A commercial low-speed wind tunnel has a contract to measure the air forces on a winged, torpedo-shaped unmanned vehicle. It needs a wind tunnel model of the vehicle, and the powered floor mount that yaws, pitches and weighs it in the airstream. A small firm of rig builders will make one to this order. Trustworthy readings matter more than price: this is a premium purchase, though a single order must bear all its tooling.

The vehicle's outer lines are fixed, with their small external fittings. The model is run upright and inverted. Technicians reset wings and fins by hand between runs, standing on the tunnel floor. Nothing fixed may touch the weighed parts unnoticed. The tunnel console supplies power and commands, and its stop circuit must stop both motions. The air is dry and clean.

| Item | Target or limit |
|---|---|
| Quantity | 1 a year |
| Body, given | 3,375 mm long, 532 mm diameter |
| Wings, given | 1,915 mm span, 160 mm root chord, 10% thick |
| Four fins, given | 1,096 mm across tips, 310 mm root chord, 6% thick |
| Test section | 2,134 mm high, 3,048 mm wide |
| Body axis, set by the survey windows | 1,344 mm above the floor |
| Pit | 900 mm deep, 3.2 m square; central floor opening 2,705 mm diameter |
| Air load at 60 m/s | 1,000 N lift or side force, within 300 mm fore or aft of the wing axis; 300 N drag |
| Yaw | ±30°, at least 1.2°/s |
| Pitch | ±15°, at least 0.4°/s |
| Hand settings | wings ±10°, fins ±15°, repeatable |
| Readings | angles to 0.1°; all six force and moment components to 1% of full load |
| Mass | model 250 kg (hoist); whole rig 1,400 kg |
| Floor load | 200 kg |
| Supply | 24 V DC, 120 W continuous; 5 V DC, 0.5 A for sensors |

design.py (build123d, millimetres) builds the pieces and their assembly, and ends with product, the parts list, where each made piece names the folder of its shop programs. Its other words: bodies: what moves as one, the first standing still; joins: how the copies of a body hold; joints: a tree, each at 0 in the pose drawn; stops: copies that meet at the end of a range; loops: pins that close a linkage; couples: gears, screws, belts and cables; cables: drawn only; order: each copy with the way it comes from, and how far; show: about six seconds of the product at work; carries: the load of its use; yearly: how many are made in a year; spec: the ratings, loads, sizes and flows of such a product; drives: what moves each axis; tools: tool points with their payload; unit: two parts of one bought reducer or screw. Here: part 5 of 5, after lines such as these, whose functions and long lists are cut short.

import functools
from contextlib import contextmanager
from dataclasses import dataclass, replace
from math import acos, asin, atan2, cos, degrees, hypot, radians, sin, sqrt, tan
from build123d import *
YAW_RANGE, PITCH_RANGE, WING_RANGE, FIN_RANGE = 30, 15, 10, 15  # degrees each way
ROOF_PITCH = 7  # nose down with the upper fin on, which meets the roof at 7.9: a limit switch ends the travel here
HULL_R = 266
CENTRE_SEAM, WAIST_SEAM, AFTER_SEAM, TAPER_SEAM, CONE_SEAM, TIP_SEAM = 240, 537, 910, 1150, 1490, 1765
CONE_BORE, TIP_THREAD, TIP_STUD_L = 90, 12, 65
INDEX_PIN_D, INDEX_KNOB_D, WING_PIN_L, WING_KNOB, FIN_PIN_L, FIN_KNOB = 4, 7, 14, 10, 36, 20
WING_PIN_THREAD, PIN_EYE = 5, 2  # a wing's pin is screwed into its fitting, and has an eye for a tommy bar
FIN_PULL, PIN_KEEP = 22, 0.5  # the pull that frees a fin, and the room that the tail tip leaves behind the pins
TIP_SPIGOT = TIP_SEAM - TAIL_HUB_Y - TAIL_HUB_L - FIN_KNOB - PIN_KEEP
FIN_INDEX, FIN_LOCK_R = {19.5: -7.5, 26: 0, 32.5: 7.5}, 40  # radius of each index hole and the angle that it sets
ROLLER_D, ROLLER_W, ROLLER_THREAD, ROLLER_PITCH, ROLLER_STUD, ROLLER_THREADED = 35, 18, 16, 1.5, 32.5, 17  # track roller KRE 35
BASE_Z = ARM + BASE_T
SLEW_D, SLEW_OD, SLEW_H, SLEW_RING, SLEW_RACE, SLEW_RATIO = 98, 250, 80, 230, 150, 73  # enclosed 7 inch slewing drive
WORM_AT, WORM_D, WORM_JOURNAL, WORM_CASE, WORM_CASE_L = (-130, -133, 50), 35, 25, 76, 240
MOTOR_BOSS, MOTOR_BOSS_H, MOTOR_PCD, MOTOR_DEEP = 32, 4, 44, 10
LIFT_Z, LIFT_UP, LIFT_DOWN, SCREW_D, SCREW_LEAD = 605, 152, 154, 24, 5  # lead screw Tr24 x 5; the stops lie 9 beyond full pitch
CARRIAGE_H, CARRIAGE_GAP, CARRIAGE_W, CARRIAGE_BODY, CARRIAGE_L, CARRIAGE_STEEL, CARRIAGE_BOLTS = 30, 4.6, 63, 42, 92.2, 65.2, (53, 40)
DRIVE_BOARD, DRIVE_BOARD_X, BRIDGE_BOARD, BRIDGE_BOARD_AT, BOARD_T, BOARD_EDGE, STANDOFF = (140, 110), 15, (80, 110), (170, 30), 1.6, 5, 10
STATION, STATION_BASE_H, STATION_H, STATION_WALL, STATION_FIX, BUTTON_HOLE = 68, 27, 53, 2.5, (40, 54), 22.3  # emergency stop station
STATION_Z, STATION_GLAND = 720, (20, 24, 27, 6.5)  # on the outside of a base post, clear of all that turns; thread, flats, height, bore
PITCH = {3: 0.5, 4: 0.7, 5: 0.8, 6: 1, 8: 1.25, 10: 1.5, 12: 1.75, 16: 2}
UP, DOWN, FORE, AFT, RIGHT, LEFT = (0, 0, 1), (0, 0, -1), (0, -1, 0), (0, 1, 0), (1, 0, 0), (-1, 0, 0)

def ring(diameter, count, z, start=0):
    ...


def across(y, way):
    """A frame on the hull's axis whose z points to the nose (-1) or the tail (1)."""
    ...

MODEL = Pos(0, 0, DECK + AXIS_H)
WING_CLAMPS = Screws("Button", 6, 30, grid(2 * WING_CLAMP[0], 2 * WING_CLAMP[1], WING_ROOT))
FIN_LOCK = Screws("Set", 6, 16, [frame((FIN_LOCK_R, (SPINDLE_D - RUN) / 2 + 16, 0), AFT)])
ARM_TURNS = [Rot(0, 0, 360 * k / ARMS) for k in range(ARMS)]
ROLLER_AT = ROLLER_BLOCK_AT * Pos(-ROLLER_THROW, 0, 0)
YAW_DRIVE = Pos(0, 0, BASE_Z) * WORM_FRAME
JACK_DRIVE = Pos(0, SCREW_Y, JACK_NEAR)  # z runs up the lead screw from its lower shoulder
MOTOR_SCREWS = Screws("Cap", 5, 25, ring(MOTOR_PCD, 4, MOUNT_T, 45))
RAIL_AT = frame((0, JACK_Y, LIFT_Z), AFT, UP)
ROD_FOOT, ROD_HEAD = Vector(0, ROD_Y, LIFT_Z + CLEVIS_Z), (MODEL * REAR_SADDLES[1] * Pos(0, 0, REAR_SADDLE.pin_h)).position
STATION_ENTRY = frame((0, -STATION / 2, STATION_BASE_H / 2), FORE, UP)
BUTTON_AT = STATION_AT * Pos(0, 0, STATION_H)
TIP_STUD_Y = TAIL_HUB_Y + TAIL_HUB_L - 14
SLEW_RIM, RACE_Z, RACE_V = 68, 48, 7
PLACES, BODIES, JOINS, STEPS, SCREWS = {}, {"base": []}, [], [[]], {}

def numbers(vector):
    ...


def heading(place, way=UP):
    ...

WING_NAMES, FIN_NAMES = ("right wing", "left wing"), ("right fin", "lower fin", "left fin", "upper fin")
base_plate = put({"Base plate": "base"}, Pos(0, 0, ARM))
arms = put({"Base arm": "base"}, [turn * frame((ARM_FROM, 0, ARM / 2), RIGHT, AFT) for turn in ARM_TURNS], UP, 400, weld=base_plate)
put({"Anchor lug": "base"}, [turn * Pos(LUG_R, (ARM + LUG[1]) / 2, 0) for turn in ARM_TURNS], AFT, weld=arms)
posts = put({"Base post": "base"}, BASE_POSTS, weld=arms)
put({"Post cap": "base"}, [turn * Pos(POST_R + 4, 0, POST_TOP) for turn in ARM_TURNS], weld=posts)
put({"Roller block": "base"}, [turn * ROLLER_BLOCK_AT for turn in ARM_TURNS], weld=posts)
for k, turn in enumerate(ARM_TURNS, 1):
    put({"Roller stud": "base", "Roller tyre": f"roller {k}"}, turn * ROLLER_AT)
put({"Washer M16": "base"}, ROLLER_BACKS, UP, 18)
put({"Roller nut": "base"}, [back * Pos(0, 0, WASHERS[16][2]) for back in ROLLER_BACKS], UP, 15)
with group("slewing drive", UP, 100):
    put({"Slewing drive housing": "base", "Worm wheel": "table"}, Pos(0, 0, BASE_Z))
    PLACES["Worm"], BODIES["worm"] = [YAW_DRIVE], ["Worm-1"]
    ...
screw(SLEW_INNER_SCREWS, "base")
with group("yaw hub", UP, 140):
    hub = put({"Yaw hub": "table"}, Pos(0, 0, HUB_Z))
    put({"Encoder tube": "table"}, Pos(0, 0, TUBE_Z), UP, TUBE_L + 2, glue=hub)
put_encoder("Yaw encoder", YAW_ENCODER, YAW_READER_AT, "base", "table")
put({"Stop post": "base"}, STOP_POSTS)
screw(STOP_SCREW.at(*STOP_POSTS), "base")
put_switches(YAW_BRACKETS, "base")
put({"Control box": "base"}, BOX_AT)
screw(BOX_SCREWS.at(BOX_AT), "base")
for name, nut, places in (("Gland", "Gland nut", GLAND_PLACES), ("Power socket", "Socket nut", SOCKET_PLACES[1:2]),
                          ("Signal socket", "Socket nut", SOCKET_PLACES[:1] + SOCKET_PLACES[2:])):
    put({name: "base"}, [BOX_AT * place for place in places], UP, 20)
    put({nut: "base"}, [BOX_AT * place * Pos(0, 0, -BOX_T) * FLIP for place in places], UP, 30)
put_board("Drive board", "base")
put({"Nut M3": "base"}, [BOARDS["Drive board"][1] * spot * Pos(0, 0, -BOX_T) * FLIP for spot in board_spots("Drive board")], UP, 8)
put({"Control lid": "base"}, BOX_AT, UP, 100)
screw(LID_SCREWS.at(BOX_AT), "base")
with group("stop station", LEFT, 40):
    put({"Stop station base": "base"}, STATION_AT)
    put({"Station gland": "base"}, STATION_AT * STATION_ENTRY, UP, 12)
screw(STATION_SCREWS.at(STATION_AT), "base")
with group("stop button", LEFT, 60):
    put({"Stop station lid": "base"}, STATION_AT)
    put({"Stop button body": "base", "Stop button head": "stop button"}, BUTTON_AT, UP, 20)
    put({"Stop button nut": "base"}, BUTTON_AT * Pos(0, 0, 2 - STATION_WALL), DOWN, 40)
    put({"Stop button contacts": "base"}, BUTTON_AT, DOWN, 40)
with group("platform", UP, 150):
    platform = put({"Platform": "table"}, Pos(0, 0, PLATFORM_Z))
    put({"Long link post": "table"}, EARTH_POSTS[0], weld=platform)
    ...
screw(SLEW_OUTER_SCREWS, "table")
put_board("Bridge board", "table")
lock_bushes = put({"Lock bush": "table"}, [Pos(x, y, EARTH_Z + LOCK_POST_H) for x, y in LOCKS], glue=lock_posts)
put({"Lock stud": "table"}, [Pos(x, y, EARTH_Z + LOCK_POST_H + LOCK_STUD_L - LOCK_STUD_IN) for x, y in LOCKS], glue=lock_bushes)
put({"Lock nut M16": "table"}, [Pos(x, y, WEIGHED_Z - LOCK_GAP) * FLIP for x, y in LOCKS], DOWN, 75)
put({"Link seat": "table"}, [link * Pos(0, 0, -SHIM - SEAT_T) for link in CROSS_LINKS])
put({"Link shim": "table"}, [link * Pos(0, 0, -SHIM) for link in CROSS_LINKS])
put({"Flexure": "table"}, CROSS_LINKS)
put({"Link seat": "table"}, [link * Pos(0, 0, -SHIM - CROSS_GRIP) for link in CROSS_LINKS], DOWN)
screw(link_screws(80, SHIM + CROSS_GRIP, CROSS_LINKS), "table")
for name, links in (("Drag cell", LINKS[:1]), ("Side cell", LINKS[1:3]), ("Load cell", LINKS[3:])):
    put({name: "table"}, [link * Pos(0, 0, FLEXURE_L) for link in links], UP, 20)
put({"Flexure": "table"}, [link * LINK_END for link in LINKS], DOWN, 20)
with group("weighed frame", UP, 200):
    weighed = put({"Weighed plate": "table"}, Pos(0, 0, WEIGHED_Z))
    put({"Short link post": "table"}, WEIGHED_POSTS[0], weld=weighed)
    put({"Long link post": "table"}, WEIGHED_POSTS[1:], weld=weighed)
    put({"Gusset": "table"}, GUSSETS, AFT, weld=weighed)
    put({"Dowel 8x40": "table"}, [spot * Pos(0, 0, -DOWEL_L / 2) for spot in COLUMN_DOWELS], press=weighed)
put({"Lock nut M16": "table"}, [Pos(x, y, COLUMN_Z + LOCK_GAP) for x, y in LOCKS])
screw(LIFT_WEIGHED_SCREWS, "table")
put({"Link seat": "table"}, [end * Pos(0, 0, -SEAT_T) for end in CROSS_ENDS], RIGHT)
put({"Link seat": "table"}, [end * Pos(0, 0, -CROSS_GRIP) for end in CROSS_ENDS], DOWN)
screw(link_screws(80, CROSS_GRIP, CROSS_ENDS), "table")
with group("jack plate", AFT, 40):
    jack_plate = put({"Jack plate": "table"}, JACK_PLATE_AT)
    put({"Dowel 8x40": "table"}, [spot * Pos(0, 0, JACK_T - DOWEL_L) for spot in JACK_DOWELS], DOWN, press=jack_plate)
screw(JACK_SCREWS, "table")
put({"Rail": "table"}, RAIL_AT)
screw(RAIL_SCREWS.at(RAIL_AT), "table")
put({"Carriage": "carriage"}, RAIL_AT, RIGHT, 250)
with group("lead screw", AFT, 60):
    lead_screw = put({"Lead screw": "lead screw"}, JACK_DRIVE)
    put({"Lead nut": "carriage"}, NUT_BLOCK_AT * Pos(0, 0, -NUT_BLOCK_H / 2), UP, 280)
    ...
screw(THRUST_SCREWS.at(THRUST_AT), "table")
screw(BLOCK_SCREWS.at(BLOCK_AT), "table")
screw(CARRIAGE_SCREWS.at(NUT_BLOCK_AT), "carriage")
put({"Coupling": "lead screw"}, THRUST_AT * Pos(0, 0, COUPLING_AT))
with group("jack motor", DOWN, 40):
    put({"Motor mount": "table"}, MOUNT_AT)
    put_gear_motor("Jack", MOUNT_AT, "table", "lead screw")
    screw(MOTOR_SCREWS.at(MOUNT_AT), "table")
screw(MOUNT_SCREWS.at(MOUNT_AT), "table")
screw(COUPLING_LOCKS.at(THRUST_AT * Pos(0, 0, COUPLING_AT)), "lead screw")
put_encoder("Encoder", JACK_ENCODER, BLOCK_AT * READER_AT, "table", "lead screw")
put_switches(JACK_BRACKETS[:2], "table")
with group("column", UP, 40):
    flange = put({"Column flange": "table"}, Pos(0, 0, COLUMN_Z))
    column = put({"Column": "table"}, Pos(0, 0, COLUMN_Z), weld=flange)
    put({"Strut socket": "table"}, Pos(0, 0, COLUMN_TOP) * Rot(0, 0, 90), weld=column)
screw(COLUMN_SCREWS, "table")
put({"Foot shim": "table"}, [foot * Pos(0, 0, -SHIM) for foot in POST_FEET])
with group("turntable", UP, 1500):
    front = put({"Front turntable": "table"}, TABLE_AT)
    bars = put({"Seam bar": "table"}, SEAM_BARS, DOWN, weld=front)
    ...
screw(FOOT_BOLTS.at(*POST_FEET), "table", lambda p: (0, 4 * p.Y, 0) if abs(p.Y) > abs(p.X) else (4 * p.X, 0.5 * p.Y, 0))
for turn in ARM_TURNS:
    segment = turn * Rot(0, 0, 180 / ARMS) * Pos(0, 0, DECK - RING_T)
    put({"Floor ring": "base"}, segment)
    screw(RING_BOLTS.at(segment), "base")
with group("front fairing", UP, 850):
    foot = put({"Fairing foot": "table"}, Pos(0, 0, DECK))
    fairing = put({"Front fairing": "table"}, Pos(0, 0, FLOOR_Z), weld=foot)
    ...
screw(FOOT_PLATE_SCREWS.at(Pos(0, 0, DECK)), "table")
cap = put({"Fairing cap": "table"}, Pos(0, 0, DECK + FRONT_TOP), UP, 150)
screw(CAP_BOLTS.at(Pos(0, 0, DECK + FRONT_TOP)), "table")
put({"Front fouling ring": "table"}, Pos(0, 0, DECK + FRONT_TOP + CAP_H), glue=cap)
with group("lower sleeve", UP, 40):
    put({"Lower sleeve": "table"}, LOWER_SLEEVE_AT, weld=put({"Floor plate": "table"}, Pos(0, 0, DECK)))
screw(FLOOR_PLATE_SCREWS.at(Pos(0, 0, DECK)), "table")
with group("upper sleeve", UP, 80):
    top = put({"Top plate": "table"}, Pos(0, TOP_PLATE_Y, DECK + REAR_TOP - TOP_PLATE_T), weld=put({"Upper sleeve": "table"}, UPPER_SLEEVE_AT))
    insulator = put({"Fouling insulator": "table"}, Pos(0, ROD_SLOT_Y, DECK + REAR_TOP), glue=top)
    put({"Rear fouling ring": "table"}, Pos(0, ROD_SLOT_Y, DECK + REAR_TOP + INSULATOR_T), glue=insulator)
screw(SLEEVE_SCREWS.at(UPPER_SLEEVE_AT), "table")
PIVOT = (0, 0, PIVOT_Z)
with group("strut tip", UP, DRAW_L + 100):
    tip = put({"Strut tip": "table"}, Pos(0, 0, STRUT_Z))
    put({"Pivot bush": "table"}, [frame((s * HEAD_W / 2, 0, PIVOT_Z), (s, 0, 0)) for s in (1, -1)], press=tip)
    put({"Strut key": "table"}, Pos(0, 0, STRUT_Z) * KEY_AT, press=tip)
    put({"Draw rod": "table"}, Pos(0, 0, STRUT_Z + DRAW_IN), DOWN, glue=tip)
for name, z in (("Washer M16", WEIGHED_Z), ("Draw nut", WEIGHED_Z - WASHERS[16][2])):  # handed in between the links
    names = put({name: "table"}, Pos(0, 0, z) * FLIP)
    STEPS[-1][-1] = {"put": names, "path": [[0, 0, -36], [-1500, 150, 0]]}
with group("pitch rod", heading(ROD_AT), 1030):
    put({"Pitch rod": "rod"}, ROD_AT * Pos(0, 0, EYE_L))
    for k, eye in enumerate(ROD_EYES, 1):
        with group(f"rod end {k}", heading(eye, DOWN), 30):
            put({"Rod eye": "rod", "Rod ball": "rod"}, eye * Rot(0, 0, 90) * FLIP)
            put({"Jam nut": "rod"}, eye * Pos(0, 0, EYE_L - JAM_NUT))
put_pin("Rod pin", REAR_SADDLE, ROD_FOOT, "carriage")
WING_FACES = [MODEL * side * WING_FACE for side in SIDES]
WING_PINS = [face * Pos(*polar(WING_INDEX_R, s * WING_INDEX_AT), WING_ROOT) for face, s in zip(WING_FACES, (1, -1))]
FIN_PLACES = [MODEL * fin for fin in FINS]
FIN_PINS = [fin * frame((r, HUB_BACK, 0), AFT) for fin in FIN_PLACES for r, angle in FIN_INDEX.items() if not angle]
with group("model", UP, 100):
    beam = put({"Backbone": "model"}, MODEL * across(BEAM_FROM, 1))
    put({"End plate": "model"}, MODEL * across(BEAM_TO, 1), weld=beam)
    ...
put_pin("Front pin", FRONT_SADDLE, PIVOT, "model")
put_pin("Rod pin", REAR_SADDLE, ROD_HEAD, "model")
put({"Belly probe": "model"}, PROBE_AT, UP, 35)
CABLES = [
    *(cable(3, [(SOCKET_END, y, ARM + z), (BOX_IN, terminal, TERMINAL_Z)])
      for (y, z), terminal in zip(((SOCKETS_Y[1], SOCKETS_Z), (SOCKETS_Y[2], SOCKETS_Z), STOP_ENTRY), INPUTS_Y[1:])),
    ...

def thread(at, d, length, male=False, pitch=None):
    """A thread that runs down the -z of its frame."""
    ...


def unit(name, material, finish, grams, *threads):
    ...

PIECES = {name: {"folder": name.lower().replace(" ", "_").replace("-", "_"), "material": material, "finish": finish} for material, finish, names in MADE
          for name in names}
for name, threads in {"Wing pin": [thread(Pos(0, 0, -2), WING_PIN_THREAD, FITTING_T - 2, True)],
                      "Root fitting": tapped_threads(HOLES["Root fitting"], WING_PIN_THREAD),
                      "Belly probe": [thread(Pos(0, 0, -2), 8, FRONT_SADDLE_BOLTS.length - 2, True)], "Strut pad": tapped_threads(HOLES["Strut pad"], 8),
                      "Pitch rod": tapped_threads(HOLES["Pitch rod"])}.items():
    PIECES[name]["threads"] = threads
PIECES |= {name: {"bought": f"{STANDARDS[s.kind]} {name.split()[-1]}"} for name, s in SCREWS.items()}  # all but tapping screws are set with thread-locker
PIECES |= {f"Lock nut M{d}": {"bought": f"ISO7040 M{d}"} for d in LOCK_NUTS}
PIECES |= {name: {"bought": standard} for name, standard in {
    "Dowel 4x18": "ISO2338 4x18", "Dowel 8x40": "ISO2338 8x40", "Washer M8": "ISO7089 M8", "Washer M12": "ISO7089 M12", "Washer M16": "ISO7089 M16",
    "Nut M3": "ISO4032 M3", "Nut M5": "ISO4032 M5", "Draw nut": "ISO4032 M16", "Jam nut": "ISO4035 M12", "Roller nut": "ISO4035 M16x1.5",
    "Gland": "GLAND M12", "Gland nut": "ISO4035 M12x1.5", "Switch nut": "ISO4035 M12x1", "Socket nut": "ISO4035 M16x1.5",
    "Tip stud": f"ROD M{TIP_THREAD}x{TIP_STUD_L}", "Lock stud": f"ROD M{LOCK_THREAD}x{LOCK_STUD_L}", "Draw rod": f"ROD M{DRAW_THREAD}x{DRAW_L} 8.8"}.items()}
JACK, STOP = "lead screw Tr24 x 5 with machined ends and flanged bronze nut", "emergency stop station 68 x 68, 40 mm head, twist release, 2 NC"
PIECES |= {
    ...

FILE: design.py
    "Standoff": unit("male-female hexagon standoff M3 x 10 + 6, 5.5 across flats, brass", "brass", "brass", 2.23, thread(Pos(0, 0, -0.75), 3, 5.25, True),
                     thread(Pos(0, 0, STANDOFF), 3, 6)),
    **{name: unit(f"M12 panel socket, {coding}, M16 x 1.5", "brass", "nickel", 20, thread(Pos(), 16, 15, True, 1.5))
       for name, coding in (("Power socket", "T-coded, 12 A"), ("Signal socket", "A-coded, 17 poles"))},
    "Stop button body": unit(STOP, "PA6", "black plastic", 14, thread(Pos(), 22, 13, True, 1.5)), "Stop button head": unit(STOP, "PA6", "red plastic", 14),
    "Stop button nut": unit(STOP, "PA6", "grey plastic", 4, thread(Pos(0, 0, -2), 22, 6, False, 1.5)),
    "Stop button contacts": unit(STOP, "PA6", "grey plastic", 28), "Stop station lid": unit(STOP, "ABS", "yellow plastic", 26),
    "Stop station base": unit(STOP, "ABS", "grey plastic", 28, thread(STATION_ENTRY, STATION_GLAND[0], STATION_WALL, False, 1.5)),
    "Station gland": unit("cable gland M20 x 1.5, cable 4 to 9 mm, nylon", "PA6", "grey plastic", 12, thread(Pos(), STATION_GLAND[0], 8, True, 1.5))}
for axis, rating in (("Yaw", "17 rpm, 20 N m"), ("Jack", "60 rpm, 5 N m")):
    motor = f"planetary gear motor 56 mm, 24 V, {rating}"
    PIECES |= {f"{axis} gearbox": unit(motor, "steel", "steel", 799.5, *(thread(s, MOTOR_SCREWS.d, MOTOR_DEEP) for s in ring(MOTOR_PCD, 4, 0, 45))),
               f"{axis} motor": unit(motor, "steel", "zinc steel", 900), f"{axis} motor shaft": unit(motor, "steel", "steel", 35.3)}


def joint(name, kind, on, moves, place, way=UP, **more):
    return {"name": name, "type": kind, "on": on, "moves": moves, "at": numbers(place.position), "axis": heading(place, way), **more}


def copy_on(body, piece):
    return next(name for name in BODIES[body] if name.rsplit("-", 1)[0] == piece)


WING_PIN_OUT = 360 * (WING_PIN_L + 2) / PITCH[WING_PIN_THREAD]
TIP_LEAD = PITCH[TIP_THREAD]
TIP_OFF, TIP_BACK = (round(360 * way / TIP_LEAD) for way in (TIP_STUD_Y + TIP_STUD_L - TIP_SEAM + TIP_SPIGOT + 2, FIN_PULL - PIN_KEEP))
JOINTS = [
    joint("yaw", "hinge", "base", "table", Pos(0, 0, BASE_Z + RACE_Z), range=[-YAW_RANGE, YAW_RANGE]),
    joint("worm", "hinge", "base", "worm", YAW_DRIVE * Pos(0, 0, WORM_CASE_L / 2)),
    joint("pitch", "hinge", "table", "model", Pos(PIVOT), RIGHT, range=[-PITCH_RANGE, PITCH_RANGE]),
    joint("lift", "slide", "table", "carriage", RAIL_AT * Pos(0, 0, CARRIAGE_H), RIGHT, range=[-LIFT_DOWN, LIFT_UP]),
    joint("lead screw", "hinge", "table", "lead screw", JACK_DRIVE),
    joint("rod", "hinge", "carriage", "rod", Pos(ROD_FOOT), RIGHT),
    joint("stop button", "slide", "base", "stop button", BUTTON_AT * Pos(0, 0, 39), DOWN, range=[0, 5]),
    *(joint(f"roller {k}", "hinge", "base", f"roller {k}", turn * ROLLER_AT * Pos(0, 0, ROLLER_W / 2)) for k, turn in enumerate(ARM_TURNS, 1)),
    *(joint(f"{name} pin", "screw", name, f"{name} pin", pin, pitch=PITCH[WING_PIN_THREAD], range=[0, WING_PIN_OUT], comes_out=True)
      for name, pin in zip(WING_NAMES, WING_PINS)),
    joint("tail tip", "screw", "model", "tail tip", MODEL * across(TIP_SEAM, 1), pitch=TIP_LEAD, range=[0, TIP_OFF], comes_out=True),
    *(joint(f"{name} pin", "slide", "model", f"{name} pin", pin, range=[0, FIN_PULL], after={"tail tip": TIP_BACK}) for name, pin in zip(FIN_NAMES, FIN_PINS)),
    *(joint(name, "hinge", "model", name, face * Pos(0, 0, HULL_R), range=[-WING_RANGE, WING_RANGE], after={f"{name} pin": WING_PIN_OUT},
            holds_by=[f"{WING_CLAMPS.name}-{len(PLACES[WING_CLAMPS.name]) - 4 * (1 - k)}", copy_on(name, "Root fitting")]) for k,
      (name, face) in enumerate(zip(WING_NAMES, WING_FACES))),
    *(joint(name, "hinge", "model", name, fin * Pos(FIN_LOCK_R, 0, 0), RIGHT, range=[-FIN_RANGE, FIN_RANGE],
            after={"tail tip": TIP_BACK, f"{name} pin": FIN_PULL},
            holds_by=[f"{FIN_LOCK.name}-{k}", copy_on(name, "Fin spindle")]) for k, (name, fin) in enumerate(zip(FIN_NAMES, FIN_PLACES), 1))]
AIR_LOAD, AIR_DRAG = 1000, 300  # newtons of lift or side force, and of drag, at 60 m/s

product = {
    "name": "Winged wind tunnel model on its two-strut balance mount",
    "yearly": 1,
    "pieces": PIECES,
    "bodies": BODIES,
    "joins": JOINS,
    "joints": JOINTS,
    "loops": [{"between": ["rod", "model"], "at": numbers(ROD_HEAD), "axis": list(RIGHT)}],
    "couples": [{"follows": "worm", "drive": "yaw", "ratio": -SLEW_RATIO, "between": ["Worm-1", "Worm wheel-1"], "unit": True},
                {"follows": "lead screw", "drive": "lift", "ratio": -360 / SCREW_LEAD, "between": ["Lead screw-1", "Lead nut-1"], "unit": True}],
    "stops": [{"joint": "lift", "at": -LIFT_DOWN, "between": ["Lead nut-1", "Thrust block-1"]},
              {"joint": "lift", "at": LIFT_UP, "between": ["Carriage-1", "Bearing block-1"]}],
    # Yaw: 20 N m x 73 at 40% efficiency. Pitch: 5 N m on a lead of 5 at 35% gives 2.2 kN, on an arm of 0.53 m at the least.
    "drives": [{"joint": "yaw", "by": ["Yaw gearbox-1", "Yaw motor shaft-1"], "rated": 550, "peak": 780, "speed": 1.4, "brake": False},
               {"joint": "pitch", "by": ["Jack gearbox-1", "Jack motor shaft-1"], "rated": 1150, "peak": 1600, "speed": 0.5, "brake": False}],
    "tools": [{"on": "Backbone-1", "at": numbers(MODEL.position), "payload_kg": AIR_LOAD / 10}],

    # Rails: 24 V 8 A from the console by socket 2, through a 6.3 A fuse and two stop relays in series; the drive board makes 5 V 10 mA from it for its gates.
    #        5 V 0.5 A from the console by sockets 1 and 4, for the encoders and the bridge board.
    # Stop: each relay holds itself through its own contact in the stop station, and both through the outside loop at socket 5, in which lie
    #       the tunnel's own stop buttons (test section and console) and its door switch. Their contacts are force-guided: they pull in again
    #       only on the console's reset key and once both have dropped out, and report by socket 3.
    # Yaw and jack motors, 2.5 and 2.2 A: a DRV8874 each on the drive board, limited to 3.7 A and commanded by socket 3; two 1.5 mm2 wires each.
    # Brakes: none, as worm and lead screw (lead angle 4.2 degrees) lock themselves.
    # Four limit switches, normally closed: 24 V each from the drive board, whose gates let a motor run only toward a switch that is heard;
    #       a three-core cable each. Socket 3 passes them on, and the console homes the jack on the nose-up switch.
    # Two encoders and two fouling rings: the console's inputs, by socket 1; a screened cable or a wire each, the rings' return by the frame.
    #       The yaw encoder is absolute and turns with the table itself; it is calibrated against the floor ring's scale.
    # Six load cells, 14 mA each: four-core cables to the bridge board, where a 24-bit converter each reads them against their own supply;
    #       an RS-485 trunk goes on to socket 4.
    # Four lock studs: wired together to an input of the bridge board, which a touch of the weighed plate earths through the frame.
    #       The plate is masked round its four stud holes when it is painted, on both faces and inside.
    "cables": CABLES,
    "order": STEPS[0],
    "show": [{"move": {"pitch": -12}, "seconds": 1.2}, {"move": {"pitch": ROOF_PITCH}, "seconds": 1.6},
             {"move": {"pitch": 0, "yaw": 25}, "seconds": 1.4}, {"move": {"yaw": -25}, "seconds": 1.8}, {"move": {"yaw": 0}, "seconds": 1}],
    "carries": [{"on": ["Wing-1", "Wing-2"], "newtons": AIR_LOAD, "way": list(UP)}],
    "spec": {"grams": 1190000, "volts": 24, "watts": 120,
             "loads": [{"on": "Nose plug-1", "newtons": AIR_DRAG, "way": list(AFT)},
                       {"on": "Backbone-1", "newtons": AIR_LOAD, "way": list(RIGHT), "at": numbers(MODEL.position)}]},
}
